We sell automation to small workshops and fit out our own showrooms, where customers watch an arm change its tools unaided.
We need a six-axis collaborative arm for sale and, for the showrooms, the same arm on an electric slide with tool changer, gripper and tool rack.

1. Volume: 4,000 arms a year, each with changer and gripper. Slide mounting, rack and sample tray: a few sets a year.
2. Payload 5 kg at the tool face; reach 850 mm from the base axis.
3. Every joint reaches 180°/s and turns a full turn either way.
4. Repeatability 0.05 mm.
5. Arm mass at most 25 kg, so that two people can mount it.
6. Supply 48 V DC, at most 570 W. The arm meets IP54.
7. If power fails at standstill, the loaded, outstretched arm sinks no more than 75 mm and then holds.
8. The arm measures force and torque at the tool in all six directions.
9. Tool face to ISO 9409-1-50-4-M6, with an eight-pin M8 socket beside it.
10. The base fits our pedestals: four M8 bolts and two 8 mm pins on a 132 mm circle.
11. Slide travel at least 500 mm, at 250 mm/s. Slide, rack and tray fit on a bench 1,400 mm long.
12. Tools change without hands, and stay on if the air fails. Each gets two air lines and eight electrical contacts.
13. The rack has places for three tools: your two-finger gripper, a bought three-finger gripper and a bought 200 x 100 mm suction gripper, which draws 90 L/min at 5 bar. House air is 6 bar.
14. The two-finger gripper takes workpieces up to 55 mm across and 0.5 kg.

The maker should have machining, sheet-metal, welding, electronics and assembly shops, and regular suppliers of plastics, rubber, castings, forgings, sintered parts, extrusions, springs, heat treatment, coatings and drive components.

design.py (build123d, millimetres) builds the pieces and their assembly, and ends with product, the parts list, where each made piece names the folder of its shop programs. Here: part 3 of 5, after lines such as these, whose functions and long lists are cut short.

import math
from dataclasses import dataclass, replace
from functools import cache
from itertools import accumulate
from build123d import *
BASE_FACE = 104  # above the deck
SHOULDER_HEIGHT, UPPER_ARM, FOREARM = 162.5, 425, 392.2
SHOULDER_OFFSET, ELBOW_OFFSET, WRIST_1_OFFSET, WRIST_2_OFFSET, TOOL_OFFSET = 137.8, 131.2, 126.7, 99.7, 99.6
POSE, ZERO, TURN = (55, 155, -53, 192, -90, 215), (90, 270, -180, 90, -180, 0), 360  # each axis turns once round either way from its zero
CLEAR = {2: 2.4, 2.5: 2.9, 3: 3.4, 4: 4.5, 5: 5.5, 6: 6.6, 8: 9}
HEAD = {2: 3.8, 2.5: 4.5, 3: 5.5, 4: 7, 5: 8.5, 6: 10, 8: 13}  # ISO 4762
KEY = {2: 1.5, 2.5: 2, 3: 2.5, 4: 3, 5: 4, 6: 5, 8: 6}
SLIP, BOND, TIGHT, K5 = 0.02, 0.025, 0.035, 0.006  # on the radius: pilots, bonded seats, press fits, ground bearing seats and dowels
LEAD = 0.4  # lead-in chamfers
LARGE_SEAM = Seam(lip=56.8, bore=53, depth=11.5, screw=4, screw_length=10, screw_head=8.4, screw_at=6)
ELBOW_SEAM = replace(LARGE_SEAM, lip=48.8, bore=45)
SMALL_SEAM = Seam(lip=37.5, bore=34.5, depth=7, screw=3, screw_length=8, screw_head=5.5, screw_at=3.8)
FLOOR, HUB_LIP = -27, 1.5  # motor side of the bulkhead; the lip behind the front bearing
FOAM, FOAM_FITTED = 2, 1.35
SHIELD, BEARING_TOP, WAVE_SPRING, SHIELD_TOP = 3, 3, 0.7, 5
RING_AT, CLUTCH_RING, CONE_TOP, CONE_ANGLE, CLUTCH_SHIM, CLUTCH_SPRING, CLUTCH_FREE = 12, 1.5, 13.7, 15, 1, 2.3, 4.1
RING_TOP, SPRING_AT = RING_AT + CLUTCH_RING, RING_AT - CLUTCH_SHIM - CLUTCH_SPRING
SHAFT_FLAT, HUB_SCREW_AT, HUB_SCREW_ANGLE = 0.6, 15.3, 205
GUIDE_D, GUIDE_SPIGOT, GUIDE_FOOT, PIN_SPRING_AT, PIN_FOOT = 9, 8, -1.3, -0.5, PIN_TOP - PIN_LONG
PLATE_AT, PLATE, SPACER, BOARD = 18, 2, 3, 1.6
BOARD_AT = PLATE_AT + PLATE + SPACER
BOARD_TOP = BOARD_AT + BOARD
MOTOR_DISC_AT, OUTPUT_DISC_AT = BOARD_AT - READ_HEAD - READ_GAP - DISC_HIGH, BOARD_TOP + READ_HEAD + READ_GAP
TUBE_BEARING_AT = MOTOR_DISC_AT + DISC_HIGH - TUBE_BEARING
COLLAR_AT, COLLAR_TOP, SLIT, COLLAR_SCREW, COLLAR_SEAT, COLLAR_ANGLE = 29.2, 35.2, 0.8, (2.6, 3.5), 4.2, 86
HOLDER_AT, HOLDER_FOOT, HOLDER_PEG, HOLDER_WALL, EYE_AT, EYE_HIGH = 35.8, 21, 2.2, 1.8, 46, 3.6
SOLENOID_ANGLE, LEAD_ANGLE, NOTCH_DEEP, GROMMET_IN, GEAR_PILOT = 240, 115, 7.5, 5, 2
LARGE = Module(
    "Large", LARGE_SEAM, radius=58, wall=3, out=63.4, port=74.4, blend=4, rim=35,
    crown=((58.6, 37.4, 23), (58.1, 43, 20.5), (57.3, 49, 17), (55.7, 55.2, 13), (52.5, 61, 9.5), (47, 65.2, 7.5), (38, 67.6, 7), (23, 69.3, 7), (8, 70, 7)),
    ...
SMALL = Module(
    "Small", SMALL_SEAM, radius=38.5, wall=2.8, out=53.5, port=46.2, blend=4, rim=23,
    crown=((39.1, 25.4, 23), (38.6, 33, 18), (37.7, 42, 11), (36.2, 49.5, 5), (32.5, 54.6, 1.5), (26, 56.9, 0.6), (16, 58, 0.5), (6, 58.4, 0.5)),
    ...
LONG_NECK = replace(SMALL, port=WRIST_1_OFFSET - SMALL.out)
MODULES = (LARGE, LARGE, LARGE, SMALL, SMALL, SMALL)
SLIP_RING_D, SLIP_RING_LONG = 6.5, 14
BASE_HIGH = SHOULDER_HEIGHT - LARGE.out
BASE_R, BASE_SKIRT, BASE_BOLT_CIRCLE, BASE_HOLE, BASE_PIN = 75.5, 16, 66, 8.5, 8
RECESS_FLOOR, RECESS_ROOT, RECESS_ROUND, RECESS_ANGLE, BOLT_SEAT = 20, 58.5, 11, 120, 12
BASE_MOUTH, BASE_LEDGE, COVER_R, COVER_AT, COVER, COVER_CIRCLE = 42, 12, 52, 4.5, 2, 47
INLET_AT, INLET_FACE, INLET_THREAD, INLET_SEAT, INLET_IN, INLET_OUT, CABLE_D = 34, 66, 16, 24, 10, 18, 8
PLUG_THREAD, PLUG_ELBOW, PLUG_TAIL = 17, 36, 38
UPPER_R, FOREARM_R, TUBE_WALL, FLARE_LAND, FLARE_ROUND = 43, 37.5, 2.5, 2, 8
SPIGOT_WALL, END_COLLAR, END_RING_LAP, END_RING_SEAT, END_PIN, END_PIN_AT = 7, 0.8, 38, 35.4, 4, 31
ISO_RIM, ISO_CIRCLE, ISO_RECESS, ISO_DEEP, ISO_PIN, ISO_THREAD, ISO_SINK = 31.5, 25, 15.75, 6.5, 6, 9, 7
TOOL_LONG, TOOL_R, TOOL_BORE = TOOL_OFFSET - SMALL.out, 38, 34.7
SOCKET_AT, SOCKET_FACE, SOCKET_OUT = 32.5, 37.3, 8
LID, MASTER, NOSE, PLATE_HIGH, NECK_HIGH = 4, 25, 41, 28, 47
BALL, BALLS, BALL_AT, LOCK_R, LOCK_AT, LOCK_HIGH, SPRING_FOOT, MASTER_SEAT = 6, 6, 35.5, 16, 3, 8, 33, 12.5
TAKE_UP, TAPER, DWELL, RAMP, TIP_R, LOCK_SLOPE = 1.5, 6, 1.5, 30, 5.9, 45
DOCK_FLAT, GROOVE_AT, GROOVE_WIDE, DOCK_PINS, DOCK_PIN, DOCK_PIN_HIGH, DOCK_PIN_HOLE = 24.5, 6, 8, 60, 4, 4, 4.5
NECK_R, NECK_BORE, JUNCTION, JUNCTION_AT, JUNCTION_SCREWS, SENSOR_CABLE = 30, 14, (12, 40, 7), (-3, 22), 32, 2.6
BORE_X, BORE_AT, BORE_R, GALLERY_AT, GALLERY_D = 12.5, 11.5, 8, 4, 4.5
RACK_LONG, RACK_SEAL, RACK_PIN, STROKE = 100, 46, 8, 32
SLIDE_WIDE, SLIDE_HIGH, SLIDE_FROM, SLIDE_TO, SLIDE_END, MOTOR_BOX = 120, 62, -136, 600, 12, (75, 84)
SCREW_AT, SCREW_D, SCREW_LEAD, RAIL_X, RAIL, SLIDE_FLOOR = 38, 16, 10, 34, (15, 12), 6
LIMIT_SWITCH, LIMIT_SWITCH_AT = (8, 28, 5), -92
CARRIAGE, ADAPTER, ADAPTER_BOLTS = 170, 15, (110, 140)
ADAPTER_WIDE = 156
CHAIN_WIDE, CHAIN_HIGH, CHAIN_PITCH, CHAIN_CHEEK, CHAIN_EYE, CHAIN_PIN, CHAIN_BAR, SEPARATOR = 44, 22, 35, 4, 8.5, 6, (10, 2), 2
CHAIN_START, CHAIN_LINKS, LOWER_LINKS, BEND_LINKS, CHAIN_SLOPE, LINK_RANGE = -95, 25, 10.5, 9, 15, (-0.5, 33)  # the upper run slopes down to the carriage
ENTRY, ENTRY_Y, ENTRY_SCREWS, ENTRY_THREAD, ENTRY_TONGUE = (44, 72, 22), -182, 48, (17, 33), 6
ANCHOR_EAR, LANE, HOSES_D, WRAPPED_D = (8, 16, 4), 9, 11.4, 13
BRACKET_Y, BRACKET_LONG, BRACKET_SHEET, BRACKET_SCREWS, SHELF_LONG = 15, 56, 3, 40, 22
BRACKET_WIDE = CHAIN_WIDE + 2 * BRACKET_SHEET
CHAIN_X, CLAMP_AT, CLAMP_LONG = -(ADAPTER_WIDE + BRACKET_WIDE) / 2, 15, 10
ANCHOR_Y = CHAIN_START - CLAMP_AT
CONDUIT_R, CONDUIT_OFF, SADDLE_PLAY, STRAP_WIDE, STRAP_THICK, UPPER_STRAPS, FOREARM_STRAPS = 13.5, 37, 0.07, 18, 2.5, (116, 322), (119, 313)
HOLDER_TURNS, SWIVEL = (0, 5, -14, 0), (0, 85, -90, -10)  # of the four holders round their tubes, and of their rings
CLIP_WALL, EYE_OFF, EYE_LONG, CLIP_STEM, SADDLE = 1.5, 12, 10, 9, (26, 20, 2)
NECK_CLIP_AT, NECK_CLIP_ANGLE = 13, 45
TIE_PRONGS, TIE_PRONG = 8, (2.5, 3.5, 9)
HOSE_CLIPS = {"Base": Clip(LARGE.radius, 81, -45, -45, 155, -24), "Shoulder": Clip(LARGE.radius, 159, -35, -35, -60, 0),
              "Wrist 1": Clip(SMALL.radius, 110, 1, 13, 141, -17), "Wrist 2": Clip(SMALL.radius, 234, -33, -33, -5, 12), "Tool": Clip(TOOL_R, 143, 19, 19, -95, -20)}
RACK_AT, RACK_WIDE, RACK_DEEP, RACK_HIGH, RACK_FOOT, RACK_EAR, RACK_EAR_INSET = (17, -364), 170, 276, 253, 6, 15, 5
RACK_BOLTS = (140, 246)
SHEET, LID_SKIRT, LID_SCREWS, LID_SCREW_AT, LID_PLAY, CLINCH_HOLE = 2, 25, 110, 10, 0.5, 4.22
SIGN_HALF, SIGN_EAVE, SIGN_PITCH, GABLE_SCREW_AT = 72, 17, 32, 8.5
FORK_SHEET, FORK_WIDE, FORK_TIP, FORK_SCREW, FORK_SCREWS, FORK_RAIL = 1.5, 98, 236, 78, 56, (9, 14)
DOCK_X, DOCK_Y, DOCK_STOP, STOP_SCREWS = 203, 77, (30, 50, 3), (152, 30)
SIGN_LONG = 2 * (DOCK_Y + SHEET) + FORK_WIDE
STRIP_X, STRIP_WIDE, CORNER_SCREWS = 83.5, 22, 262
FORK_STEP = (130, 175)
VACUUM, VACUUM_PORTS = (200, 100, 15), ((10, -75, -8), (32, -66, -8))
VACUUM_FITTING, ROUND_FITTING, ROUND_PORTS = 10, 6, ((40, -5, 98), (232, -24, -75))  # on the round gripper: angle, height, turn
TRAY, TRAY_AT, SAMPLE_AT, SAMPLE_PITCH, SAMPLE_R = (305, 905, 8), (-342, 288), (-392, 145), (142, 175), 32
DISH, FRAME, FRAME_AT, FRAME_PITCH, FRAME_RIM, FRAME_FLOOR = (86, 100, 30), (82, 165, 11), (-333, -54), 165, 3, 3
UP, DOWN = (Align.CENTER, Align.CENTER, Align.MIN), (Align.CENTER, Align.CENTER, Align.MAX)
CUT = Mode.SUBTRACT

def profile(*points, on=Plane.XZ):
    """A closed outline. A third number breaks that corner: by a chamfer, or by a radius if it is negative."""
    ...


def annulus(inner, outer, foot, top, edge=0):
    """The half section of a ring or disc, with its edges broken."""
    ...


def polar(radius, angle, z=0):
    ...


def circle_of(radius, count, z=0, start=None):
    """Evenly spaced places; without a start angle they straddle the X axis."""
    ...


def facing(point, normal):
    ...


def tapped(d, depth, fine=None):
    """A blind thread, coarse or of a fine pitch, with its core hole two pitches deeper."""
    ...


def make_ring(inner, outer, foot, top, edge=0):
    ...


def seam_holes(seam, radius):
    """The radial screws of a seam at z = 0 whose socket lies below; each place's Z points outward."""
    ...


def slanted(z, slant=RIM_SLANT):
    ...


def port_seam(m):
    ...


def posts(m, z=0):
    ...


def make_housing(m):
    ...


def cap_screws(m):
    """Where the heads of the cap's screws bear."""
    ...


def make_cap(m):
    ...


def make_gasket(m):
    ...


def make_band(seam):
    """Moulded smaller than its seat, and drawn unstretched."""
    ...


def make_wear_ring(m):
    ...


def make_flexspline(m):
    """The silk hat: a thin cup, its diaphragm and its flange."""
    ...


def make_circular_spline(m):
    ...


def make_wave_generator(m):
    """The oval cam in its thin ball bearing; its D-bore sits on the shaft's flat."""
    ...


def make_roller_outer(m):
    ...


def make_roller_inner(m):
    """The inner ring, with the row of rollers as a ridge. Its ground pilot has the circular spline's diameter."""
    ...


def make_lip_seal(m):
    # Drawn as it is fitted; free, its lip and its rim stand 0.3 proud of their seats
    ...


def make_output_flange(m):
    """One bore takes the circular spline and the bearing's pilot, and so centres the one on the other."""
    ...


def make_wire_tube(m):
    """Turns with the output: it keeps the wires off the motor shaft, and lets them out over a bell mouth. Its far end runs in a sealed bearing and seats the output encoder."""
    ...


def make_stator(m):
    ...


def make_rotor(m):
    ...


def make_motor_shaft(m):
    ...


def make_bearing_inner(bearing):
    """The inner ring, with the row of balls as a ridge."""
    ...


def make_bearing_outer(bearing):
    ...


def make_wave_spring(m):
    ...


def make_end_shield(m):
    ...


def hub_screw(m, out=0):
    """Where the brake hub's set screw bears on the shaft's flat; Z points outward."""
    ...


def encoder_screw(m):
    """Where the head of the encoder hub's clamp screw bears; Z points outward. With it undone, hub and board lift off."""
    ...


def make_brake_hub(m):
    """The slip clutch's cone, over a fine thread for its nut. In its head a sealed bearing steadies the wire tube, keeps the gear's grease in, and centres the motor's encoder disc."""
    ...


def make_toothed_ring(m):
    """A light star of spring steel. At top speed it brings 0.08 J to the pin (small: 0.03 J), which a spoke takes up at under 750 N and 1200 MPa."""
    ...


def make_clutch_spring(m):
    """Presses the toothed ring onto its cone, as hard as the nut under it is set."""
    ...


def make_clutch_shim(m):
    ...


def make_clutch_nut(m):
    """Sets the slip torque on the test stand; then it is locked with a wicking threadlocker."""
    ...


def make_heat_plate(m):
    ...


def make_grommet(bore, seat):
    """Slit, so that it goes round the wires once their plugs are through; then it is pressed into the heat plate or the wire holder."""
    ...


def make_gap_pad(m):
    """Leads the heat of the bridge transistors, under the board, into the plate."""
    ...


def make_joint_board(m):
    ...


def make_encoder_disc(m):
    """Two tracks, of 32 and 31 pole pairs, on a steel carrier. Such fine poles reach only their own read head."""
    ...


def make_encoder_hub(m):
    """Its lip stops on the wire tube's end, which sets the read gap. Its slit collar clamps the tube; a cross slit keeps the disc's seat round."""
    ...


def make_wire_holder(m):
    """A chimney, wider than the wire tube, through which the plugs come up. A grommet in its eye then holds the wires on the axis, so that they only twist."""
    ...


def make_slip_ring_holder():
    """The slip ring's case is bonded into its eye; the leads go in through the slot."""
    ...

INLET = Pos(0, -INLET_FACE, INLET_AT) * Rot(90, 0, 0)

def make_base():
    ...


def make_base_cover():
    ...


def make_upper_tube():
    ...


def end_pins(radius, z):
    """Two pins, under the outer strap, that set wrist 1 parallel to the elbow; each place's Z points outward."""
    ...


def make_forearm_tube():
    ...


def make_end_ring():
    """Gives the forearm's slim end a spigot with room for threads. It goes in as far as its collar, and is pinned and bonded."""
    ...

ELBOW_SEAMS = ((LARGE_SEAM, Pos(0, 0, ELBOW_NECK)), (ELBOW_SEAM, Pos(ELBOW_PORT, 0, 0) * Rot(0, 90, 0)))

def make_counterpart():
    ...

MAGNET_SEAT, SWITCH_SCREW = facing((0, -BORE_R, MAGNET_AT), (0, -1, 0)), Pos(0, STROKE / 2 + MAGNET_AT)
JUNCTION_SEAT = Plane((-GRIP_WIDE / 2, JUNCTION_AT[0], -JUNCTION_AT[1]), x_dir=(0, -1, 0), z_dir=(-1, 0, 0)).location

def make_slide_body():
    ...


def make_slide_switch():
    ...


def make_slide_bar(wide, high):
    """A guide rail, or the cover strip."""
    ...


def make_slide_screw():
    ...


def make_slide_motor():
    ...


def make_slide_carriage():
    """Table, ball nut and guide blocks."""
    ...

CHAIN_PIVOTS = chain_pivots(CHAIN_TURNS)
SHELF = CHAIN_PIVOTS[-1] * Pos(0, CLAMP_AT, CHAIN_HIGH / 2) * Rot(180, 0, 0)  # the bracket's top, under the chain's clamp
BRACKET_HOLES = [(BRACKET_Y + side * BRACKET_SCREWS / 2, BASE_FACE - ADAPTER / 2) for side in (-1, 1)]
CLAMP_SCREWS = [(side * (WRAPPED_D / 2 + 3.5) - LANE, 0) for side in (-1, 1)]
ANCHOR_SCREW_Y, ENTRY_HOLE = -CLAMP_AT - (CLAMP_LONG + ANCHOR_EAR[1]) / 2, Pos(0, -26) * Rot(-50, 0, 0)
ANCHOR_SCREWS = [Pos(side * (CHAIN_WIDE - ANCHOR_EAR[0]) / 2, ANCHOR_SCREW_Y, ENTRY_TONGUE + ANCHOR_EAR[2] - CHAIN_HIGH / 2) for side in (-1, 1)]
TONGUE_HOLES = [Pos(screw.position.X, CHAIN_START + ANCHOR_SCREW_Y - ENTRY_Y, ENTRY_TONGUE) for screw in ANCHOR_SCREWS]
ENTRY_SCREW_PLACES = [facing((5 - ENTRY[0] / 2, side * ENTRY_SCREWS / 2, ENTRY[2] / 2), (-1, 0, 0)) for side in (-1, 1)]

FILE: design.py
@cache
def make_adapter_plate():
    with BuildPart() as plate:
        with BuildSketch(Plane.XY.offset(BASE_FACE)):
            RectangleRounded(ADAPTER_WIDE, CARRIAGE, 8)
        extrude(amount=-ADAPTER)
        with Locations((0, 0, BASE_FACE)):
            with GridLocations(*ADAPTER_BOLTS, 2, 2):
                CounterBoreHole(CLEAR[8] / 2, 7, 8.5)
            with Locations(circle_of(BASE_BOLT_CIRCLE, 4), circle_of(BASE_BOLT_CIRCLE, 2)):
                Hole(4)
        with Locations([facing((-ADAPTER_WIDE / 2, y, z), (-1, 0, 0)) for y, z in BRACKET_HOLES]):
            add(tapped(5, 10), mode=CUT)
    return plate.part


def channel(wide, high, thick, on=Plane.XZ):
    """Section of a sheet bent to a U, with an inside radius of one thickness."""
    half = wide / 2
    return profile((-half, high), (-half, 0, -2 * thick), (half, 0, -2 * thick), (half, high), (half - thick, high),
                   (half - thick, thick, -thick), (thick - half, thick, -thick), (thick - half, high), on=on)


def from_shelf(y, z):
    return tuple((SHELF.inverse() * Pos(0, y, z)).position)[1:]


def bracket_leg():
    """Its corners, from the bend down to the adapter's underside."""
    rear, front = ([from_shelf(BRACKET_Y + side * BRACKET_LONG / 2, z) for z in (BASE_FACE, BASE_FACE - ADAPTER)] for side in (-1, 1))
    return [(-SHELF_LONG / 2, -3 * BRACKET_SHEET), *rear, *front[::-1], (SHELF_LONG / 2, -3 * BRACKET_SHEET)]


@cache
def make_chain_bracket():
    """Its shelf, at z = 0, slopes as the chain's upper run does."""
    half, t = BRACKET_WIDE / 2, BRACKET_SHEET
    with BuildPart() as bracket:
        extrude(profile((half, -3 * t), (half, 0, -2 * t), (-half, 0), (-half, -t), (half - t, -t, -t), (half - t, -3 * t)), SHELF_LONG / 2, both=True)
        extrude(profile(*bracket_leg(), on=Plane.YZ.offset(half)), t, dir=(-1, 0, 0))
        with Locations([facing((half, *from_shelf(*hole)), (1, 0, 0)) for hole in BRACKET_HOLES]):
            Hole(CLEAR[5] / 2, t)
        with Locations(*CLAMP_SCREWS):
            Hole(CLEAR[4] / 2, t)
    return bracket.part


@cache
def make_chain_link():
    """Its rear pins lie on the X axis, in the eyes of the link before. The cheeks' ends butt below when the chain is straight, and above at its tightest bend."""
    half, lap, room = CHAIN_WIDE / 2, (CHAIN_WIDE - CHAIN_CHEEK) / 2, CHAIN_EYE + 0.2
    below, above = (CHAIN_HIGH / 2 * math.tan(math.radians(abs(end) / 2)) for end in LINK_RANGE)
    rear = [(above, CHAIN_HIGH / 2), (0, 0), (below, -CHAIN_HIGH / 2)]
    with BuildPart() as link:
        with BuildSketch(Plane.YZ):
            Polygon(*rear, *[(CHAIN_PITCH - y, z) for y, z in reversed(rear)], align=None)
            with Locations((0, 0), (CHAIN_PITCH, 0)):
                Circle(CHAIN_EYE)
        extrude(amount=half, both=True)
        Box(CHAIN_WIDE - 2 * CHAIN_CHEEK, 4 * CHAIN_PITCH, CHAIN_HIGH, mode=CUT)
        with Locations([(0, CHAIN_PITCH / 2, side * (CHAIN_HIGH - CHAIN_BAR[1]) / 2) for side in (-1, 1)]), GridLocations(0, CHAIN_PITCH / 2, 1, 2):
            Box(CHAIN_WIDE - 2 * CHAIN_CHEEK, *CHAIN_BAR)
        with BuildSketch(Plane.XZ.offset(-CHAIN_PITCH / 4)):  # a separator keeps hoses and cable in their lanes
            Rectangle(CHAIN_WIDE - 2 * CHAIN_CHEEK, CHAIN_HIGH)
            for x, d in ((-LANE, WRAPPED_D), (LANE, CABLE_D + 1)):
                with Locations((x, 0)):
                    Circle(d / 2, mode=CUT)
        extrude(amount=SEPARATOR / 2, both=True)
        with Locations(Rot(0, 90, 0), Rot(0, -90, 0)):
            add(make_ring(CHAIN_PIN / 2, room, lap - 0.1, half), mode=CUT)
            with Locations((0, CHAIN_PITCH)):
                add(make_ring(0, room, half - CHAIN_CHEEK - 0.2, lap + 0.1), mode=CUT)
                add(make_ring(0, CHAIN_PIN / 2 + 0.05, lap, half), mode=CUT)
    return link.part


@cache
def chain_end(side, hoses):
    """Half a link on a block that grips the cable and the hoses; its pivot is the X axis."""
    with BuildPart() as end:
        with Locations((0, min(side, 0) * CHAIN_PITCH)):
            add(make_chain_link())
        Box(CHAIN_WIDE, 2 * CLAMP_AT, CHAIN_HIGH, mode=Mode.INTERSECT)
        with Locations((0, side * CLAMP_AT)):
            Box(CHAIN_WIDE, CLAMP_LONG, CHAIN_HIGH)
        for x, d in ((-LANE, hoses), (LANE, CABLE_D)):
            with Locations(facing((x, 0, 0), (0, 1, 0))):
                Hole(d / 2)
    return end.part


@cache
def make_strain_relief():
    with BuildPart() as end:  # the chain's moving end
        add(chain_end(1, WRAPPED_D))
        with Locations([(x, CLAMP_AT, CHAIN_HIGH / 2) for x, _ in CLAMP_SCREWS]):
            Cylinder(2, 12, align=DOWN, mode=CUT)
    return end.part


@cache
def make_chain_anchor():
    """The chain's fixed end, screwed to the entry frame's tongue."""
    with BuildPart() as end:
        add(chain_end(-1, HOSES_D))
        with Locations(ANCHOR_SCREWS):
            Box(*ANCHOR_EAR, align=DOWN)
            Hole(CLEAR[4] / 2)
    return end.part


@cache
def make_entry_block():
    """Split frame over the hole in the deck; two screws close it on the cable and the hoses."""
    with BuildPart() as block:
        Box(*ENTRY, align=UP)
        chamfer(block.edges().group_by(Axis.Z)[-1], 1.5)
        Box(CHAIN_WIDE, ANCHOR_Y - CLAMP_LONG / 2 - ENTRY_Y, ENTRY_TONGUE, align=(Align.CENTER, Align.MIN, Align.MIN))
        with Locations(TONGUE_HOLES):
            Hole(2)
        for x, d in ((-LANE, HOSES_D), (LANE, CABLE_D)):
            with Locations(Pos(x, 0) * ENTRY_HOLE):
                Hole(d / 2)
        with Locations(ENTRY_SCREW_PLACES):
            Cylinder(4.5, 5, align=UP, mode=CUT)
            Cylinder(CLEAR[5] / 2, ENTRY_THREAD[0], align=DOWN, mode=CUT)
            Cylinder(2.5, ENTRY_THREAD[1], align=DOWN, mode=CUT)
    return block.part


@cache
def make_conduit_ring(prongs=False):
    """Swivels on its holder's post, which lies along Y. At the conduit's ends it has prongs, to which hoses can be tied."""
    with BuildPart() as ring:  # its hinge and latch are drawn shut
        with BuildSketch(Plane.YZ):
            Circle(CONDUIT_R + 4)
            Rectangle(CONDUIT_R + 6, 18, align=(Align.MIN, Align.CENTER))
            with Locations((-CONDUIT_R - 5, 0)):
                RectangleRounded(9, 10, 2)
            Circle(CONDUIT_R, mode=CUT)
        extrude(amount=5, both=True)
        if prongs:
            with Locations(Plane.YZ.offset(5)), PolarLocations(CONDUIT_R + 2, TIE_PRONGS):
                Box(*TIE_PRONG, align=UP)
    return ring.part


@cache
def make_conduit_holder(tube):
    """A saddle on the arm's tube, which lies along X, with a slot for its strap and a post."""
    top = CONDUIT_R + 6 - tube - CONDUIT_OFF
    with BuildPart() as holder:
        extrude(profile((-tube + 8, -22), (-tube + 8, 22), (-tube - 6, 20), (-tube - 10, 11), (top, 11), (top, -11), (-tube - 10, -11), (-tube - 6, -20), on=Plane.YZ), STRAP_WIDE / 2 + 2, both=True)
        Cylinder(tube + SADDLE_PLAY, 2 * STRAP_WIDE, rotation=(0, 90, 0), mode=CUT)
        add(make_ring(tube + 1, tube + STRAP_THICK, -STRAP_WIDE / 2, STRAP_WIDE / 2), rotation=(0, 90, 0), mode=CUT)
    return holder.part


NECK_EYE = Pos(-NECK_R - CLIP_WALL - SENSOR_CABLE / 2, 0, -NECK_CLIP_AT)


@cache
def make_hose_clip(c):
    """An eye on a broad saddle, which is bonded to its housing."""
    wide, long, thick = SADDLE
    foot = Vector(c.radius - thick, 0, c.seat)
    with BuildPart() as clip:  # the eye's ball joint, locked once the hoses are in, is drawn solid
        with BuildSketch(Plane.YZ), Locations((0, c.seat)):
            RectangleRounded(wide, long, 4)
        extrude(amount=2 * c.radius)
        Cylinder(c.radius + thick, 4 * c.radius, mode=Mode.INTERSECT)
        with Locations(facing(foot, c.eye.position - foot)):
            Cylinder(CLIP_STEM / 2, (c.eye.position - foot).length, align=UP)
        with Locations(c.eye):
            Cylinder(WRAPPED_D / 2 + CLIP_WALL, EYE_LONG)
            Cylinder(WRAPPED_D / 2, 2 * EYE_LONG, mode=CUT)
        Cylinder(c.radius + BOND, 4 * c.radius, mode=CUT)
    return clip.part


@cache
def make_neck_clip():
    """Bonded to the neck, it keeps the jaw switch's cable out of the fork's way."""
    with BuildPart() as clip:
        with BuildSketch(Plane(NECK_EYE)):
            Circle(SENSOR_CABLE / 2 + CLIP_WALL)
            Rectangle(SENSOR_CABLE / 2 + 5, 12, align=(Align.MIN, Align.CENTER))
            Circle(SENSOR_CABLE / 2, mode=CUT)
        extrude(amount=EYE_LONG / 2, both=True)
        Cylinder(NECK_R + BOND, 4 * NECK_R, mode=CUT)
    return clip.part


@cache
def make_strap(tube):
    with BuildPart() as strap:
        add(make_ring(tube + SADDLE_PLAY, tube + STRAP_THICK, -STRAP_WIDE / 2, STRAP_WIDE / 2), rotation=(0, 90, 0))
        add(make_conduit_holder(tube), mode=CUT)
    return strap.part


# ================================================================ tool rack; its origin is the middle of its foot
LID_HOLES = [(side * LID_SCREWS / 2, RACK_HIGH - LID_SCREW_AT) for side in (-1, 1)]
FORKS = [Rot(0, 0, turn) * Pos(0, -DOCK_Y, RACK_HIGH + SHEET) for turn in (0, 180)]
FORK_HOLES, DOCK_HOLES = list(GridLocations(2 * FORK_SCREW, FORK_SCREWS, 2, 2)), list(GridLocations(2 * DOCK_X, DOCK_PINS, 2, 2))
TOP_HOLES = [Pos(*tuple(place.position)[:2], RACK_HIGH) for place in (*(fork * hole for fork in FORKS for hole in FORK_HOLES), *GridLocations(2 * FORK_SCREW, CORNER_SCREWS, 2, 2))]
STOP_HOLES, RAIL_HOLES = list(GridLocations(2 * STOP_SCREWS[0], STOP_SCREWS[1], 2, 2)), [facing((x, FORK_SHEET - FORK_WIDE / 2, GABLE_SCREW_AT), (0, 1, 0)) for x, _ in LID_HOLES]
WALL_HIGH, RIDGE = RACK_HIGH - 2 * SHEET - RACK_FOOT, SIGN_EAVE + SIGN_HALF * math.tan(math.radians(SIGN_PITCH))


@cache
def make_rack_foot():
    with BuildPart() as foot:
        with BuildSketch():
            Rectangle(RACK_WIDE, RACK_DEEP)
            with GridLocations(RACK_WIDE - 2 * RACK_EAR_INSET, RACK_DEEP - 2 * RACK_EAR_INSET, 2, 2):
                Circle(RACK_EAR)
            RectangleRounded(RACK_WIDE - 50, RACK_DEEP - 50, 20, mode=CUT)
            with GridLocations(*RACK_BOLTS, 2, 2):  # M6, for bolts from under the deck
                Circle(3, mode=CUT)
        extrude(amount=RACK_FOOT)
    return foot.part


@cache
def make_rack_wall():
    with BuildPart() as wall:
        extrude(Pos(0, -RACK_DEEP / 2, RACK_FOOT) * channel(RACK_WIDE, RACK_DEEP / 2, SHEET, Plane.XY), WALL_HIGH, dir=(0, 0, 1))
        with Locations([facing((x, -RACK_DEEP / 2, z), (0, 1, 0)) for x, z in LID_HOLES]):
            Hole(CLINCH_HOLE / 2)
    return wall.part


@cache
def make_rack_lid():
    top = Pos(0, 0, RACK_HIGH) * Rot(180, 0, 0)
    with BuildPart() as lid:
        extrude(top * channel(RACK_WIDE + 2 * (SHEET + LID_PLAY), LID_SKIRT, SHEET), RACK_DEEP / 2 - SHEET, both=True)
        extrude(top * channel(RACK_DEEP + 2 * SHEET, LID_SKIRT, SHEET, Plane.YZ), RACK_WIDE / 2 - SHEET, both=True)
        with Locations([facing((x, 0, z), (0, 1, 0)) for x, z in LID_HOLES]):
            Hole(CLEAR[3] / 2)
        with Locations(TOP_HOLES):
            Hole(CLEAR[5] / 2)
    return lid.part


@cache
def make_sign():
    across, up = SHEET * math.sin(math.radians(SIGN_PITCH)), SHEET * math.cos(math.radians(SIGN_PITCH))
    with BuildPart() as sign:
        extrude(profile((-SIGN_HALF, SIGN_EAVE), (0, RIDGE, -SHEET), (SIGN_HALF, SIGN_EAVE), (SIGN_HALF + across, SIGN_EAVE + up),
                        (0, RIDGE + SHEET * SHEET / up, -2 * SHEET), (-SIGN_HALF - across, SIGN_EAVE + up)), SIGN_LONG / 2, both=True)
    return sign.part


@cache
def make_gable():
    with BuildPart() as gable:
        extrude(profile((-SIGN_HALF, 0), (SIGN_HALF, 0), (SIGN_HALF, SIGN_EAVE), (0, RIDGE, -SHEET), (-SIGN_HALF, SIGN_EAVE), on=Plane.XY), SHEET)
        with Locations([(x, SHEET + GABLE_SCREW_AT) for x, _ in LID_HOLES]):
            Hole(CLEAR[3] / 2)
    return gable.part


@cache
def make_fork_strip():
    """Carries the forks out over the lid's rounded edge."""
    with BuildPart() as strip:
        with Locations((STRIP_X, 0)):
            Box(STRIP_WIDE, RACK_DEEP, SHEET, align=UP)
        with Locations([(hole.position.X, hole.position.Y) for hole in TOP_HOLES]):
            Hole(CLEAR[5] / 2)
    return strip.part


@cache
def make_dock_stop():
    """Under the fork; it stops a tool plate with its notches over the pins."""
    with BuildPart() as stop:
        with Locations((DOCK_X - ISO_RIM - 0.3, 0)):
            Box(*DOCK_STOP, align=(Align.MAX, Align.CENTER, Align.MIN))
        with Locations(STOP_HOLES):
            Hole(CLEAR[5] / 2)
    return stop.part


def fork_mouth():
    """The slot at each end that takes a tool plate by its grooves, with a lead-in."""
    half, back = DOCK_FLAT + 0.4, DOCK_X - ISO_RIM - 2
    with BuildSketch() as sketch:
        add(profile((back, -half, -12), (FORK_TIP - 10, -half), (FORK_TIP, -half - 4), (FORK_TIP, half + 4), (FORK_TIP - 10, half), (back, half, -12), on=Plane.XY))
        mirror(about=Plane.YZ)
    return sketch.sketch


@cache
def make_fork():
    """One channel that runs through under the sign, with a dock at each end."""
    low, high = FORK_RAIL
    with BuildPart() as fork:
        extrude(channel(FORK_WIDE, high, FORK_SHEET, Plane.YZ), FORK_TIP, both=True)
        for side in (-1, 1):
            extrude(profile((side * FORK_STEP[0], high), (side * FORK_STEP[1], low), (side * FORK_TIP, low), (side * FORK_TIP, high)), FORK_WIDE, both=True, mode=CUT)
        extrude(fork_mouth(), FORK_SHEET, mode=CUT)
        with Locations(FORK_HOLES, STOP_HOLES):
            Hole(CLEAR[5] / 2)
        with Locations(RAIL_HOLES):
            Hole(CLINCH_HOLE / 2, FORK_SHEET)
        with Locations(DOCK_HOLES):
            Hole(DOCK_PIN_HOLE / 2)
    return fork.part


@cache
def make_dock_pin():
    """Self-clinching: pressing its head flush crimps the sheet into an undercut."""
    # Head and undercut are drawn as one plain shank
    top = FORK_SHEET + DOCK_PIN_HIGH
    with BuildPart() as pin:
        revolve(profile((0, 0), (DOCK_PIN_HOLE / 2 + SLIP, 0), (DOCK_PIN_HOLE / 2 + SLIP, FORK_SHEET), (DOCK_PIN / 2, FORK_SHEET), (DOCK_PIN / 2, top - 2), (1, top), (0, top)), Axis.Z)
    return pin.part


# ================================================================ the samples that the arm handles
@cache
def make_sample_tray():
    with BuildPart() as tray:
        with BuildSketch():
            RectangleRounded(*TRAY[:2], 25)
        extrude(amount=TRAY[2])
    return tray.part


def slot(long, wide):
    with BuildSketch() as sketch:
        SlotOverall(long, wide)
    return sketch.sketch


@cache
def make_sample_cone():
    with BuildPart() as cone:
        revolve(profile((5, 0), (SAMPLE_R, 0), (SAMPLE_R, 6, -2), (27, 6), (27, 8), (13, 15, -14), (7.5, 33), (3.5, 33), (3.5, 39), (0, 39), (0, 31), (5, 31)), Axis.Z)
        for place in circle_of(0, 6, 21, 0):
            extrude(place * Rot(0, 90, 0) * slot(18, 4), SAMPLE_R, mode=CUT)
    return cone.part


@cache
def make_sample_stand(top, high):
    """A blunt cone, hollow, with an open top."""
    neck = top / 2
    with BuildPart() as stand:
        revolve(profile((neck - 3, 0), (SAMPLE_R, 0), (SAMPLE_R, 4, -1), (neck + 2.5, 14, -10), (neck, high), (neck - 3, high)), Axis.Z)
        for place in circle_of(0, 6, high - 10, 0):
            extrude(place * Rot(0, 90, 0) * slot(13, 3.5), SAMPLE_R, mode=CUT)
    return stand.part


@cache
def make_sample_spool():
    with BuildPart() as spool:
        revolve(profile((20, 0), (SAMPLE_R, 0), (SAMPLE_R, 5), (24, 15, -10), (26, 33), (20, 33)), Axis.Z)
        for place in circle_of(0, 8, 21):
            extrude(place * Rot(0, 90, 0) * slot(16, 5), SAMPLE_R, mode=CUT)
    return spool.part


@cache
def make_sample_dish():
    foot, top, high = DISH
    with BuildPart() as dish:
        for z, wide, corner in ((0, foot, 25), (high, top, 10)):
            with BuildSketch(Plane.XY.offset(z)):
                RectangleRounded(wide, wide, corner)
        loft()
        with Locations((0, 0, high)), GridLocations(46, 46, 2, 2):
            Cone(13, 21.5, 18, align=DOWN, mode=CUT)
    return dish.part


@cache
def make_sample_frame():
    """Its rim runs along one side and both ends, which stand out as tabs at the open side."""
    wide, long, high = FRAME
    with BuildPart() as frame:
        Box(*FRAME, align=UP)
        with Locations((FRAME_RIM, 0, FRAME_FLOOR)):
            Box(wide, long - 2 * FRAME_RIM, high, align=UP, mode=CUT)
        with BuildSketch():
            with GridLocations(0, 104, 1, 2):
                RectangleRounded(64, 40, 7)
            with Locations((21, 0)):
                RectangleRounded(24, 28, 8)
        extrude(amount=FRAME_FLOOR, mode=CUT)
    return frame.part


# ================================================================ standard parts
@cache
def make_cap_screw(d, length):
    with BuildPart() as screw:  # ISO 4762
        revolve(profile((0, -length), (d / 2, -length, 0.12 * d), (d / 2, 0), (HEAD[d] / 2, 0), (HEAD[d] / 2, d, 0.08 * d), (0, d)), Axis.Z)
        with BuildSketch(Plane.XY.offset(d)):
            RegularPolygon(KEY[d] / 2, 6, major_radius=False)
        extrude(amount=-0.55 * d, mode=CUT)
    return screw.part


@cache
def make_nut(d, flats, high):
    with BuildPart() as nut:  # ISO 4032
        with BuildSketch():
            RegularPolygon(flats / 2, 6, major_radius=False, rotation=30)
            Circle(d / 2, mode=CUT)
        extrude(amount=high)
    return nut.part


@cache
def make_button_screw(d, length):
    with BuildPart() as screw:  # ISO 7380
        revolve(profile((0, -length), (d / 2, -length, 0.12 * d), (d / 2, 0), (0.95 * d, 0), (0.95 * d, 0.55 * d, -0.48 * d), (0, 0.55 * d)), Axis.Z)
        with BuildSketch(Plane.XY.offset(0.55 * d)):
            RegularPolygon(0.32 * d, 6, major_radius=False)
        extrude(amount=-0.35 * d, mode=CUT)
    return screw.part


@cache
def make_countersunk_screw(d, length, head):
    with BuildPart() as screw:  # ISO 10642 and ISO 14581
        revolve(profile((0, -length), (d / 2, -length, 0.3), (d / 2, (d - head) / 2), (head / 2, 0), (0, 0)), Axis.Z)
        with BuildSketch():
            RegularPolygon(0.45 * d, 6)
        extrude(amount=-0.35 * d, mode=CUT)
    return screw.part


def make_seam_screw(seam):
    return make_countersunk_screw(seam.screw, seam.screw_length, seam.screw_head)


def make_dowel(d, length):
    return make_ring(0, d / 2 + K5, 0, length, 0.1 * d)  # ISO 2338 and ISO 8734, m6


@cache
def make_spring_pin(d, length):
    with BuildPart() as pin:  # ISO 8752; 0.4 over its hole when free, and drawn nearly shut
        revolve(annulus(0.3 * d, d / 2 + SLIP, 0, length, 0.05 * d), Axis.Z)
        Box(d, 0.1 * d, length, align=(Align.MIN, Align.CENTER, Align.MIN), mode=CUT)
    return pin.part


@cache
def make_set_screw(d, length):
    with BuildPart() as screw:  # ISO 4026
        revolve(profile((0, -length), (d / 2, -length, 0.12 * d), (d / 2, 0), (0, 0)), Axis.Z)
        with BuildSketch():
            RegularPolygon(d / 4, 6, major_radius=False)
        extrude(amount=-0.4 * length, mode=CUT)
    return screw.part


@cache
def make_clinch_nut():
    with BuildPart() as nut:  # M3
        revolve(profile((1.5, -0.9), (CLINCH_HOLE / 2, -0.9), (CLINCH_HOLE / 2, 0), (3.15, 0), (3.15, 1.5), (1.5, 1.5)), Axis.Z)
    return nut.part


@cache
def make_o_ring(bore, cord):
    with BuildPart() as ring:
        Torus((bore + cord) / 2, cord / 2)
    return ring.part


@cache
def make_ball(d=BALL):
    with BuildPart() as ball:
        Sphere(d / 2)
    return ball.part


@cache
def make_base_socket():
    """It comes with its wires and their plugs, and is screwed in while the base is open."""
    with BuildPart() as socket:  # M17 circular connector
        revolve(profile((0, -INLET_IN), (INLET_THREAD / 2, -INLET_IN, 1), (INLET_THREAD / 2, 0), (PLUG_THREAD / 2, 0), (PLUG_THREAD / 2, INLET_OUT, 0.6), (0, INLET_OUT)), Axis.Z)
        with BuildSketch():
            RegularPolygon(10, 6, major_radius=False)
        extrude(amount=7)
    return socket.part


@cache
def make_base_plug():
    """Angled; the robot cable leaves along X."""
    with BuildPart() as plug:  # M17 circular connector
        revolve(profile((PLUG_THREAD / 2, 8), (10.5, 8, 0.6), (10.5, 24, 0.6), (9.5, 24), (9.5, PLUG_ELBOW + 11, -4), (0, PLUG_ELBOW + 11), (0, INLET_OUT), (PLUG_THREAD / 2, INLET_OUT)), Axis.Z)
        with Locations(facing((0, 0, PLUG_ELBOW), (1, 0, 0))):
            add(make_ring(0, 8.5, 0, PLUG_TAIL, 2))
            with Locations((0, 0, PLUG_TAIL - 12)):
                add(make_nut(CABLE_D, 18, 8))
    return plug.part


@cache
def make_tool_socket():
    with BuildPart() as socket:  # M8, eight pins, IEC 61076-2-104
        revolve(profile((0, -4.5), (4, -4.5), (4, 0), (5, 0), (5, 2), (4, 2), (4, SOCKET_OUT), (0, SOCKET_OUT)), Axis.Z)
    return socket.part

@cache
def make_tool_plug():
    """Angled; its lead leaves along X."""
    with BuildPart() as plug:
        revolve(profile((4, 2.5), (5, 2.5), (5, 19, -3), (0, 19), (0, SOCKET_OUT), (4, SOCKET_OUT)), Axis.Z)
        with Locations(facing((0, 0, 14), (1, 0, 0))):
            Cylinder(3.5, 13, align=UP)
    return plug.part


@cache
def make_air_fitting(line):
    (hose, stud, bore, body), long = (d / 2 for d in line[:4]), line[4]
    with BuildPart() as fitting:
        revolve(profile((bore, -3.5), (stud, -3.5), (stud, 0), (body, 0, 0.5), (body, long - 3), (body - 1, long - 3), (body - 1, long - 1.2),
                        (body, long - 1.2), (body, long), (hose, long), (hose, 3), (bore, 3)), Axis.Z)
    return fitting.part


@cache
def make_slip_ring_case():
    with BuildPart() as case:
        revolve(profile((0, -SLIP_RING_LONG), (SLIP_RING_D / 2, -SLIP_RING_LONG), (SLIP_RING_D / 2, 0), (0, 0)), Axis.Z)
        with Locations((0, 0, -SLIP_RING_LONG)):
            Cylinder(2, 12, align=UP, mode=CUT)
    return case.part


@cache
def make_slip_ring_rotor():
    foot = -SLIP_RING_LONG - 0.3
    with BuildPart() as rotor:
        revolve(profile((0, foot - 5), (1.96, foot - 5, LEAD), (1.96, foot + 10), (0, foot + 10)), Axis.Z)
    return rotor.part


# ================================================================ where everything stands
BASE = Pos(0, 0, BASE_FACE)
BASE_PLUG = BASE * INLET * Rot(0, 0, 180)
HOUSING, OUTPUT = [None] * 6, [None] * 6  # of each joint; the first two carry their housing on the moving side
OUTPUT[0] = BASE * Pos(0, 0, SHOULDER_HEIGHT)
HOUSING[0] = OUTPUT[0] * Rot(0, 0, POSE[0])
OUTPUT[1] = HOUSING[0] * Pos(SHOULDER_OFFSET, 0, 0) * Rot(0, 90, 0)
HOUSING[1] = OUTPUT[1] * Rot(0, 0, POSE[1])
HOUSING[2] = HOUSING[1] * Pos(UPPER_ARM, 0, 0) * Rot(0, 0, 180)
OUTPUT[2] = HOUSING[2] * Rot(0, 0, POSE[2])
ELBOW = OUTPUT[2] * Pos(0, 0, -ELBOW_OFFSET)
HOUSING[3] = ELBOW * Pos(FOREARM, 0, 0) * Rot(0, 180, 0)
OUTPUT[3] = HOUSING[3] * Rot(0, 0, POSE[3])
HOUSING[4] = OUTPUT[3] * Pos(0, 0, -WRIST_1_OFFSET) * Rot(0, -90, 0)
OUTPUT[4] = HOUSING[4] * Rot(0, 0, POSE[4])
HOUSING[5] = OUTPUT[4] * Pos(0, 0, -WRIST_2_OFFSET) * Rot(0, -90, 0)
OUTPUT[5] = HOUSING[5] * Rot(0, 0, POSE[5])
TOOL = OUTPUT[5] * Pos(0, 0, -TOOL_OFFSET)
SLIP_RING = Pos(0, 0, SMALL.deck + HOLDER_AT + EYE_HIGH)

# The ten screwed connections, from the base to the tool
SEAMS = [(LARGE_SEAM, BASE * Pos(0, 0, BASE_HIGH)), *[(LARGE_SEAM, HOUSING[j] * port_seam(LARGE)) for j in range(3)], *[(seam, ELBOW * place) for seam, place in ELBOW_SEAMS],
         *[(SMALL_SEAM, HOUSING[j] * port_seam(m)) for j, m in ((3, SMALL), (4, LONG_NECK), (5, SMALL))], (SMALL_SEAM, TOOL * Pos(0, 0, TOOL_LONG))]

OVER = Rot(180, 0, 0)
PISTON = TOOL * Pos(0, 0, TAKE_UP)
GRIPPER = TOOL * Pos(0, 0, -MASTER - PLATE_HIGH - NECK_HIGH)
RACKS = [GRIPPER * Rot(0, 0, turn) * Pos(-BORE_X, STROKE / 2, -BORE_AT) * Rot(-90, 0, 0) for turn in (0, 180)]
JAWS = [GRIPPER * Rot(0, 0, turn) * Pos(-BORE_X, STROKE / 2 + RACK_PIN, 0) for turn in (0, 180)]
SWITCH, NECK = GRIPPER * SWITCH_SCREW, GRIPPER * Pos(0, 0, NECK_HIGH)
JUNCTION_ON, NECK_CLIP_ON = NECK * JUNCTION_SEAT, NECK * Rot(0, 0, NECK_CLIP_ANGLE)
RACK = Pos(*RACK_AT)
FORK_BOLTS = [(fork * hole * Pos(0, 0, FORK_SHEET), FORK_SHEET + under) for holes, under in ((STOP_HOLES, DOCK_STOP[2]), (FORK_HOLES, 2 * SHEET)) for fork in FORKS for hole in holes]
FORK_BOLTS += [(corner * Pos(0, 0, SHEET), 2 * SHEET) for corner in TOP_HOLES[-4:]]
DOCKS = [RACK * Pos(-DOCK_X, side * DOCK_Y, RACK_HIGH + SHEET + FORK_SHEET + GROOVE_AT) * Rot(0, 0, -90) for side in (-1, 1)]
TOOL_PLATES = [TOOL * Pos(0, 0, -MASTER), *DOCKS]
THREE_FINGER, VACUUM_TOOL = (dock * Pos(0, 0, -PLATE_HIGH) for dock in DOCKS)
VACUUM_FITTINGS = [VACUUM_TOOL * Pos(*port) * Rot(0, 0, turn) for port, turn in zip(VACUUM_PORTS, (0, -90))]
ROUND_FITTINGS = [THREE_FINGER * polar(31, angle, z) * Rot(0, 90, 0) * Rot(0, 0, turn) for angle, z, turn in ROUND_PORTS]
AIR_FACES = [(NECK, -1), (GRIPPER, 1), (THREE_FINGER, -1), (VACUUM_TOOL, -1)]
CONTACT_BLOCKS = [*TOOL_PLATES, TOOL_PLATES[0] * Rot(0, 180, 0)]
STATIONS = [(frame * Pos(x, 0, 0), tube) for frame, tube, straps in ((HOUSING[1], UPPER_R, UPPER_STRAPS), (ELBOW, FOREARM_R, FOREARM_STRAPS)) for x in straps]
SADDLES = [place * Rot(-turn, 0, 0) for (place, _), turn in zip(STATIONS, HOLDER_TURNS)]
CLIPS = [saddle * Pos(0, -tube - CONDUIT_OFF, 0) for saddle, (_, tube) in zip(SADDLES, STATIONS)]
CLIP_ON = {name: housing * Rot(0, 0, clip.angle) for (name, clip), housing in zip(HOSE_CLIPS.items(), (*HOUSING[:2], *HOUSING[4:], TOOL))}
RINGS = [clip * Rot(0, turn, 0) for clip, turn in zip(CLIPS, SWIVEL)]
SLIDE_SCREW = Pos(0, SLIDE_FROM, SCREW_AT) * Rot(-90, 0, 0)
SLIDE_SWITCH = Pos(-SLIDE_WIDE / 2, LIMIT_SWITCH_AT, SLIDE_HIGH - 6) * Rot(0, -90, 0)


def sample(column, row):
    return Pos(SAMPLE_AT[0] + column * SAMPLE_PITCH[0], SAMPLE_AT[1] + row * SAMPLE_PITCH[1], TRAY[2])


@cache
def contents(j):
    """What joint j is made of: for each piece, what carries it and where its copies sit."""
    m = MODULES[j]
    size, pin, solenoid = m.name, polar(m.pin_circle, SOLENOID_ANGLE, m.deck), polar(m.solenoid_circle, SOLENOID_ANGLE, m.deck + PLATE_AT + PLATE)

    def at(*heights):
        return [Pos(0, 0, z) for z in heights]

    here, deck, encoder = at(0), at(m.deck), OUTPUT[j].inverse() * HOUSING[j] * polar(0, COLLAR_ANGLE, m.deck)
    pieces = {
        "Long-neck housing" if j == 4 else f"{size} housing": ("housing", here),
        f"{size} cap": ("housing", here),
        f"{size} gasket": ("housing", [slanted(m.rim).location * Pos(0, 0, (FOAM_FITTED - FOAM) / 2)]),
        "Cap screw": ("housing", cap_screws(m)),
        f"{size} wear ring": ("housing", here),
        f"{size} lip seal": ("housing", here),
        f"{size} flexspline": ("housing", here),
        f"{size} roller outer ring": ("housing", here),
        f"{size} gear screw": ("housing", m.gear_holes(FLOOR)),
        f"{size} stator": ("housing", here),
        f"{size} bearing outer ring": ("housing", at(m.front_bearing, m.rear_bearing)),
        f"{size} wave spring": ("housing", at(m.deck + BEARING_TOP)),
        f"{size} end shield": ("housing", deck),
        "Standoff 15": ("housing", posts(m, m.deck + SHIELD)),
        f"{size} heat plate": ("housing", at(m.deck + PLATE_AT)),
        f"{size} grommet": ("housing", [Pos(m.board - GROMMET_IN, 0, m.deck + PLATE_AT)]),
        f"{size} gap pad": ("housing", [polar(*m.pad[:2], m.deck + PLATE_AT + PLATE)]),
        "Solenoid": ("housing", [solenoid]),
        "Brake pin guide": ("housing", [pin]),
        "Brake spring": ("housing", [pin * Pos(0, 0, PIN_SPRING_AT)]),
        "Board spacer": ("housing", posts(m, m.deck + PLATE_AT + PLATE)),
        f"{size} board": ("housing", at(m.deck + BOARD_AT)),
        "Slip ring holder" if j == 5 else f"{size} wire holder": ("housing", deck),
        f"{size} eye grommet": ("housing", at(m.deck + EYE_AT) * (j < 5)),
        "Solenoid plunger": ("plunger", [solenoid]),
        "Brake pin": ("pin", [pin]),
        f"{size} motor shaft": ("rotor", [Rot(0, 0, HUB_SCREW_ANGLE)]),
        f"{size} rotor": ("rotor", here),
        f"{size} bearing inner ring": ("rotor", at(m.front_bearing, m.rear_bearing)),
        f"{size} wave generator": ("rotor", here),
        f"{size} brake hub": ("rotor", deck),
        f"{size} toothed ring": ("clutch", deck),
        f"{size} clutch shim": ("rotor", at(m.deck + RING_AT - CLUTCH_SHIM)),
        f"{size} clutch spring": ("rotor", at(m.deck + SPRING_AT)),
        f"{size} clutch nut": ("rotor", deck),
        f"{size} tube bearing outer ring": ("rotor", at(m.deck + TUBE_BEARING_AT)),
        "Brake hub screw": ("rotor", [deck[0] * hub_screw(m, 3)]),
        f"{size} motor encoder disc": ("rotor", at(m.deck + MOTOR_DISC_AT)),
        f"{size} circular spline": ("output", here),
        f"{size} roller inner ring": ("output", here),
        f"{size} output flange": ("output", here),
        f"{size} flange screw": ("output", [place * OVER for place in m.flange_holes(m.face + m.screw + 0.2)]),
        f"{size} wire tube": ("output", here),
        f"{size} tube bearing inner ring": ("output", at(m.deck + TUBE_BEARING_AT)),
        f"{size} encoder hub": ("output", [encoder]),
        "Encoder screw": ("output", [encoder * encoder_screw(m)]),
        f"{size} output encoder disc": ("output", at(m.deck + OUTPUT_DISC_AT)),
    }
    for place, (_, length) in zip(posts(m, m.deck + BOARD_TOP), m.posts):
        pieces.setdefault(f"Standoff {length}", ("housing", []))[1].append(place)
    return pieces


def in_joints(name, piece):
    """Every copy of a piece that belongs to the joints, from the base out."""
    return [(OUTPUT if contents(j)[name][0] == "output" else HOUSING)[j] * place * piece for j in range(6) if name in contents(j) for place in contents(j)[name][1]]


if __name__ == "__main__":
    assembly = Compound(children=[
        # Slide and chain
        Pos() * make_slide_body(),  # Slide body-1
        *[Pos(side * RAIL_X, 0, SLIDE_FLOOR) * make_slide_bar(*RAIL) for side in (-1, 1)],  # Slide rail
        Pos(0, 0, SLIDE_HIGH - 2) * make_slide_bar(SLIDE_WIDE - 28, 2),  # Slide cover-1
        SLIDE_SCREW * make_slide_motor(),  # Slide motor-1
        SLIDE_SCREW * make_slide_screw(),  # Slide screw-1
        SLIDE_SWITCH * make_slide_switch(),  # Slide switch-1
        Pos() * make_slide_carriage(),  # Slide carriage-1
        Pos() * make_adapter_plate(),  # Adapter plate-1
        *[Pos(0, 0, BASE_FACE - 8.5) * place * make_cap_screw(8, 20) for place in GridLocations(*ADAPTER_BOLTS, 2, 2)],  # Adapter bolt
        SHELF * make_chain_bracket(),  # Chain bracket-1
        *[facing((-ADAPTER_WIDE / 2 - BRACKET_SHEET, y, z), (-1, 0, 0)) * make_cap_screw(5, 10) for y, z in BRACKET_HOLES],  # Bracket screw
        CHAIN_PIVOTS[-1] * make_strain_relief(),  # Strain relief-1
        *[SHELF * Pos(x, y, -BRACKET_SHEET) * OVER * make_button_screw(4, 12) for x, y in CLAMP_SCREWS],  # Relief screw
        *[place * make_chain_link() for place in CHAIN_PIVOTS[:-1]],  # Chain link
        CHAIN_PIVOTS[0] * make_chain_anchor(),  # Chain anchor-1
        *[CHAIN_PIVOTS[0] * place * make_button_screw(4, 10) for place in ANCHOR_SCREWS],  # Anchor screw
        Pos(CHAIN_X, ENTRY_Y) * make_entry_block(),  # Entry block-1
        *[Pos(CHAIN_X, ENTRY_Y) * place * make_cap_screw(5, 30) for place in ENTRY_SCREW_PLACES],  # Entry screw
        # Base and links
        BASE * make_base(),  # Base-1
        *[BASE * place * make_cap_screw(8, 25) for place in circle_of(BASE_BOLT_CIRCLE, 4, BOLT_SEAT)],  # Base bolt
        *[BASE * place * make_dowel(BASE_PIN, 20) for place in circle_of(BASE_BOLT_CIRCLE, 2, -13)],  # Base pin
        BASE * Pos(0, 0, COVER_AT - COVER) * make_base_cover(),  # Base cover-1
        *[BASE * place * OVER * make_button_screw(3, 8) for place in circle_of(COVER_CIRCLE, 4, COVER_AT - COVER)],  # Cover screw
        BASE * INLET * make_base_socket(),  # Base socket-1
        BASE_PLUG * make_base_plug(),  # Base plug-1
        SEAMS[2][1] * make_upper_tube(),  # Upper arm tube-1
        ELBOW * make_counterpart(),  # Elbow counterpart-1
        SEAMS[5][1] * make_forearm_tube(),  # Forearm tube-1
        SEAMS[6][1] * make_end_ring(),  # Forearm end ring-1
        *[SEAMS[6][1] * place * make_spring_pin(END_PIN, 5) for place in end_pins(FOREARM_R - 5.1, END_PIN_AT)],  # End ring pin
        *[place * make_band(seam) for seam, place in SEAMS[:5]],  # Large band
        SEAMS[5][1] * make_band(ELBOW_SEAM),  # Elbow band-1
        *[place * make_band(seam) for seam, place in SEAMS[6:]],  # Small band
        *[place * hole * make_seam_screw(LARGE_SEAM) for seam, place in SEAMS[:6] for hole in seam_holes(seam, seam.lip - 0.2)],  # Large seam screw
        *[place * hole * make_seam_screw(SMALL_SEAM) for seam, place in SEAMS[6:] for hole in seam_holes(seam, seam.lip - 0.2)],  # Small seam screw
        # Base, shoulder and elbow joints
        *in_joints("Large housing", make_housing(LARGE)),  # Large housing
        *in_joints("Large cap", make_cap(LARGE)),  # Large cap
        *in_joints("Large gasket", make_gasket(LARGE)),  # Large gasket
        *in_joints("Large wear ring", make_wear_ring(LARGE)),  # Large wear ring
        *in_joints("Large lip seal", make_lip_seal(LARGE)),  # Large lip seal
        *in_joints("Large flexspline", make_flexspline(LARGE)),  # Large flexspline
        *in_joints("Large circular spline", make_circular_spline(LARGE)),  # Large circular spline
        *in_joints("Large wave generator", make_wave_generator(LARGE)),  # Large wave generator
        *in_joints("Large roller outer ring", make_roller_outer(LARGE)),  # Large roller outer ring
        *in_joints("Large roller inner ring", make_roller_inner(LARGE)),  # Large roller inner ring
        *in_joints("Large output flange", make_output_flange(LARGE)),  # Large output flange
        *in_joints("Large wire tube", make_wire_tube(LARGE)),  # Large wire tube
        *in_joints("Large stator", make_stator(LARGE)),  # Large stator
        *in_joints("Large rotor", make_rotor(LARGE)),  # Large rotor
        *in_joints("Large motor shaft", make_motor_shaft(LARGE)),  # Large motor shaft
        *in_joints("Large bearing outer ring", make_bearing_outer(LARGE.bearing)),  # Large bearing outer ring
        *in_joints("Large bearing inner ring", make_bearing_inner(LARGE.bearing)),  # Large bearing inner ring
        *in_joints("Large wave spring", make_wave_spring(LARGE)),  # Large wave spring
        *in_joints("Large end shield", make_end_shield(LARGE)),  # Large end shield
        *in_joints("Large brake hub", make_brake_hub(LARGE)),  # Large brake hub
        *in_joints("Large toothed ring", make_toothed_ring(LARGE)),  # Large toothed ring
        *in_joints("Large clutch shim", make_clutch_shim(LARGE)),  # Large clutch shim
        *in_joints("Large clutch spring", make_clutch_spring(LARGE)),  # Large clutch spring
        *in_joints("Large clutch nut", make_clutch_nut(LARGE)),  # Large clutch nut
        *in_joints("Large tube bearing outer ring", make_bearing_outer(LARGE.tube_bearing)),  # Large tube bearing outer ring
        *in_joints("Large tube bearing inner ring", make_bearing_inner(LARGE.tube_bearing)),  # Large tube bearing inner ring
        *in_joints("Large gap pad", make_gap_pad(LARGE)),  # Large gap pad
        *in_joints("Large heat plate", make_heat_plate(LARGE)),  # Large heat plate
        *in_joints("Large grommet", make_grommet(LARGE.grommet, LARGE.grommet + 1)),  # Large grommet
        *in_joints("Large board", make_joint_board(LARGE)),  # Large board
        *in_joints("Large encoder hub", make_encoder_hub(LARGE)),  # Large encoder hub
        *in_joints("Large motor encoder disc", make_encoder_disc(LARGE)),  # Large motor encoder disc
        *in_joints("Large output encoder disc", make_encoder_disc(LARGE)),  # Large output encoder disc
        *in_joints("Large wire holder", make_wire_holder(LARGE)),  # Large wire holder
        *in_joints("Large eye grommet", make_grommet(LARGE.bundle, LARGE.eye)),  # Large eye grommet
        *in_joints("Large gear screw", make_cap_screw(4, 16)),  # Large gear screw
        *in_joints("Large flange screw", make_cap_screw(4, 20)),  # Large flange screw
        # Wrist joints
        *in_joints("Small housing", make_housing(SMALL)),  # Small housing
        *in_joints("Small cap", make_cap(SMALL)),  # Small cap
        *in_joints("Small gasket", make_gasket(SMALL)),  # Small gasket
        *in_joints("Small wear ring", make_wear_ring(SMALL)),  # Small wear ring
        *in_joints("Small lip seal", make_lip_seal(SMALL)),  # Small lip seal
        *in_joints("Small flexspline", make_flexspline(SMALL)),  # Small flexspline
        *in_joints("Small circular spline", make_circular_spline(SMALL)),  # Small circular spline
        *in_joints("Small wave generator", make_wave_generator(SMALL)),  # Small wave generator
        *in_joints("Small roller outer ring", make_roller_outer(SMALL)),  # Small roller outer ring
        *in_joints("Small roller inner ring", make_roller_inner(SMALL)),  # Small roller inner ring
        *in_joints("Small output flange", make_output_flange(SMALL)),  # Small output flange
        *in_joints("Small wire tube", make_wire_tube(SMALL)),  # Small wire tube
        *in_joints("Small stator", make_stator(SMALL)),  # Small stator
        *in_joints("Small rotor", make_rotor(SMALL)),  # Small rotor
        *in_joints("Small motor shaft", make_motor_shaft(SMALL)),  # Small motor shaft
        *in_joints("Small bearing outer ring", make_bearing_outer(SMALL.bearing)),  # Small bearing outer ring
        *in_joints("Small bearing inner ring", make_bearing_inner(SMALL.bearing)),  # Small bearing inner ring
        *in_joints("Small wave spring", make_wave_spring(SMALL)),  # Small wave spring
        *in_joints("Small end shield", make_end_shield(SMALL)),  # Small end shield
        *in_joints("Small brake hub", make_brake_hub(SMALL)),  # Small brake hub
        *in_joints("Small toothed ring", make_toothed_ring(SMALL)),  # Small toothed ring
        *in_joints("Small clutch shim", make_clutch_shim(SMALL)),  # Small clutch shim
        *in_joints("Small clutch spring", make_clutch_spring(SMALL)),  # Small clutch spring
        *in_joints("Small clutch nut", make_clutch_nut(SMALL)),  # Small clutch nut
        *in_joints("Small tube bearing outer ring", make_bearing_outer(SMALL.tube_bearing)),  # Small tube bearing outer ring
        *in_joints("Small tube bearing inner ring", make_bearing_inner(SMALL.tube_bearing)),  # Small tube bearing inner ring
        *in_joints("Small gap pad", make_gap_pad(SMALL)),  # Small gap pad
        *in_joints("Small heat plate", make_heat_plate(SMALL)),  # Small heat plate
        *in_joints("Small grommet", make_grommet(SMALL.grommet, SMALL.grommet + 1)),  # Small grommet
        *in_joints("Small board", make_joint_board(SMALL)),  # Small board
        *in_joints("Small encoder hub", make_encoder_hub(SMALL)),  # Small encoder hub
        *in_joints("Small motor encoder disc", make_encoder_disc(SMALL)),  # Small motor encoder disc
        *in_joints("Small output encoder disc", make_encoder_disc(SMALL)),  # Small output encoder disc
        *in_joints("Small wire holder", make_wire_holder(SMALL)),  # Small wire holder
        *in_joints("Small eye grommet", make_grommet(SMALL.bundle, SMALL.eye)),  # Small eye grommet
        *in_joints("Small gear screw", make_cap_screw(3, 12)),  # Small gear screw
        *in_joints("Small flange screw", make_cap_screw(3, 16)),  # Small flange screw
        *in_joints("Long-neck housing", make_housing(LONG_NECK)),  # Long-neck housing
        *in_joints("Slip ring holder", make_slip_ring_holder()),  # Slip ring holder
        HOUSING[5] * SLIP_RING * make_slip_ring_case(),  # Slip ring case-1
        OUTPUT[5] * SLIP_RING * make_slip_ring_rotor(),  # Slip ring rotor-1
        OUTPUT[5] * SLIP_RING * Pos(0, 0, -SLIP_RING_LONG - 5.3) * make_ring(1.75, 4.25, 0, 4.5, LEAD),  # Slip ring bush-1
        # In joints of both sizes
        *in_joints("Cap screw", make_button_screw(3, 8)),  # Cap screw
        *in_joints("Brake hub screw", make_set_screw(3, 3)),  # Brake hub screw
        *in_joints("Encoder screw", make_cap_screw(2, 8)),  # Encoder screw
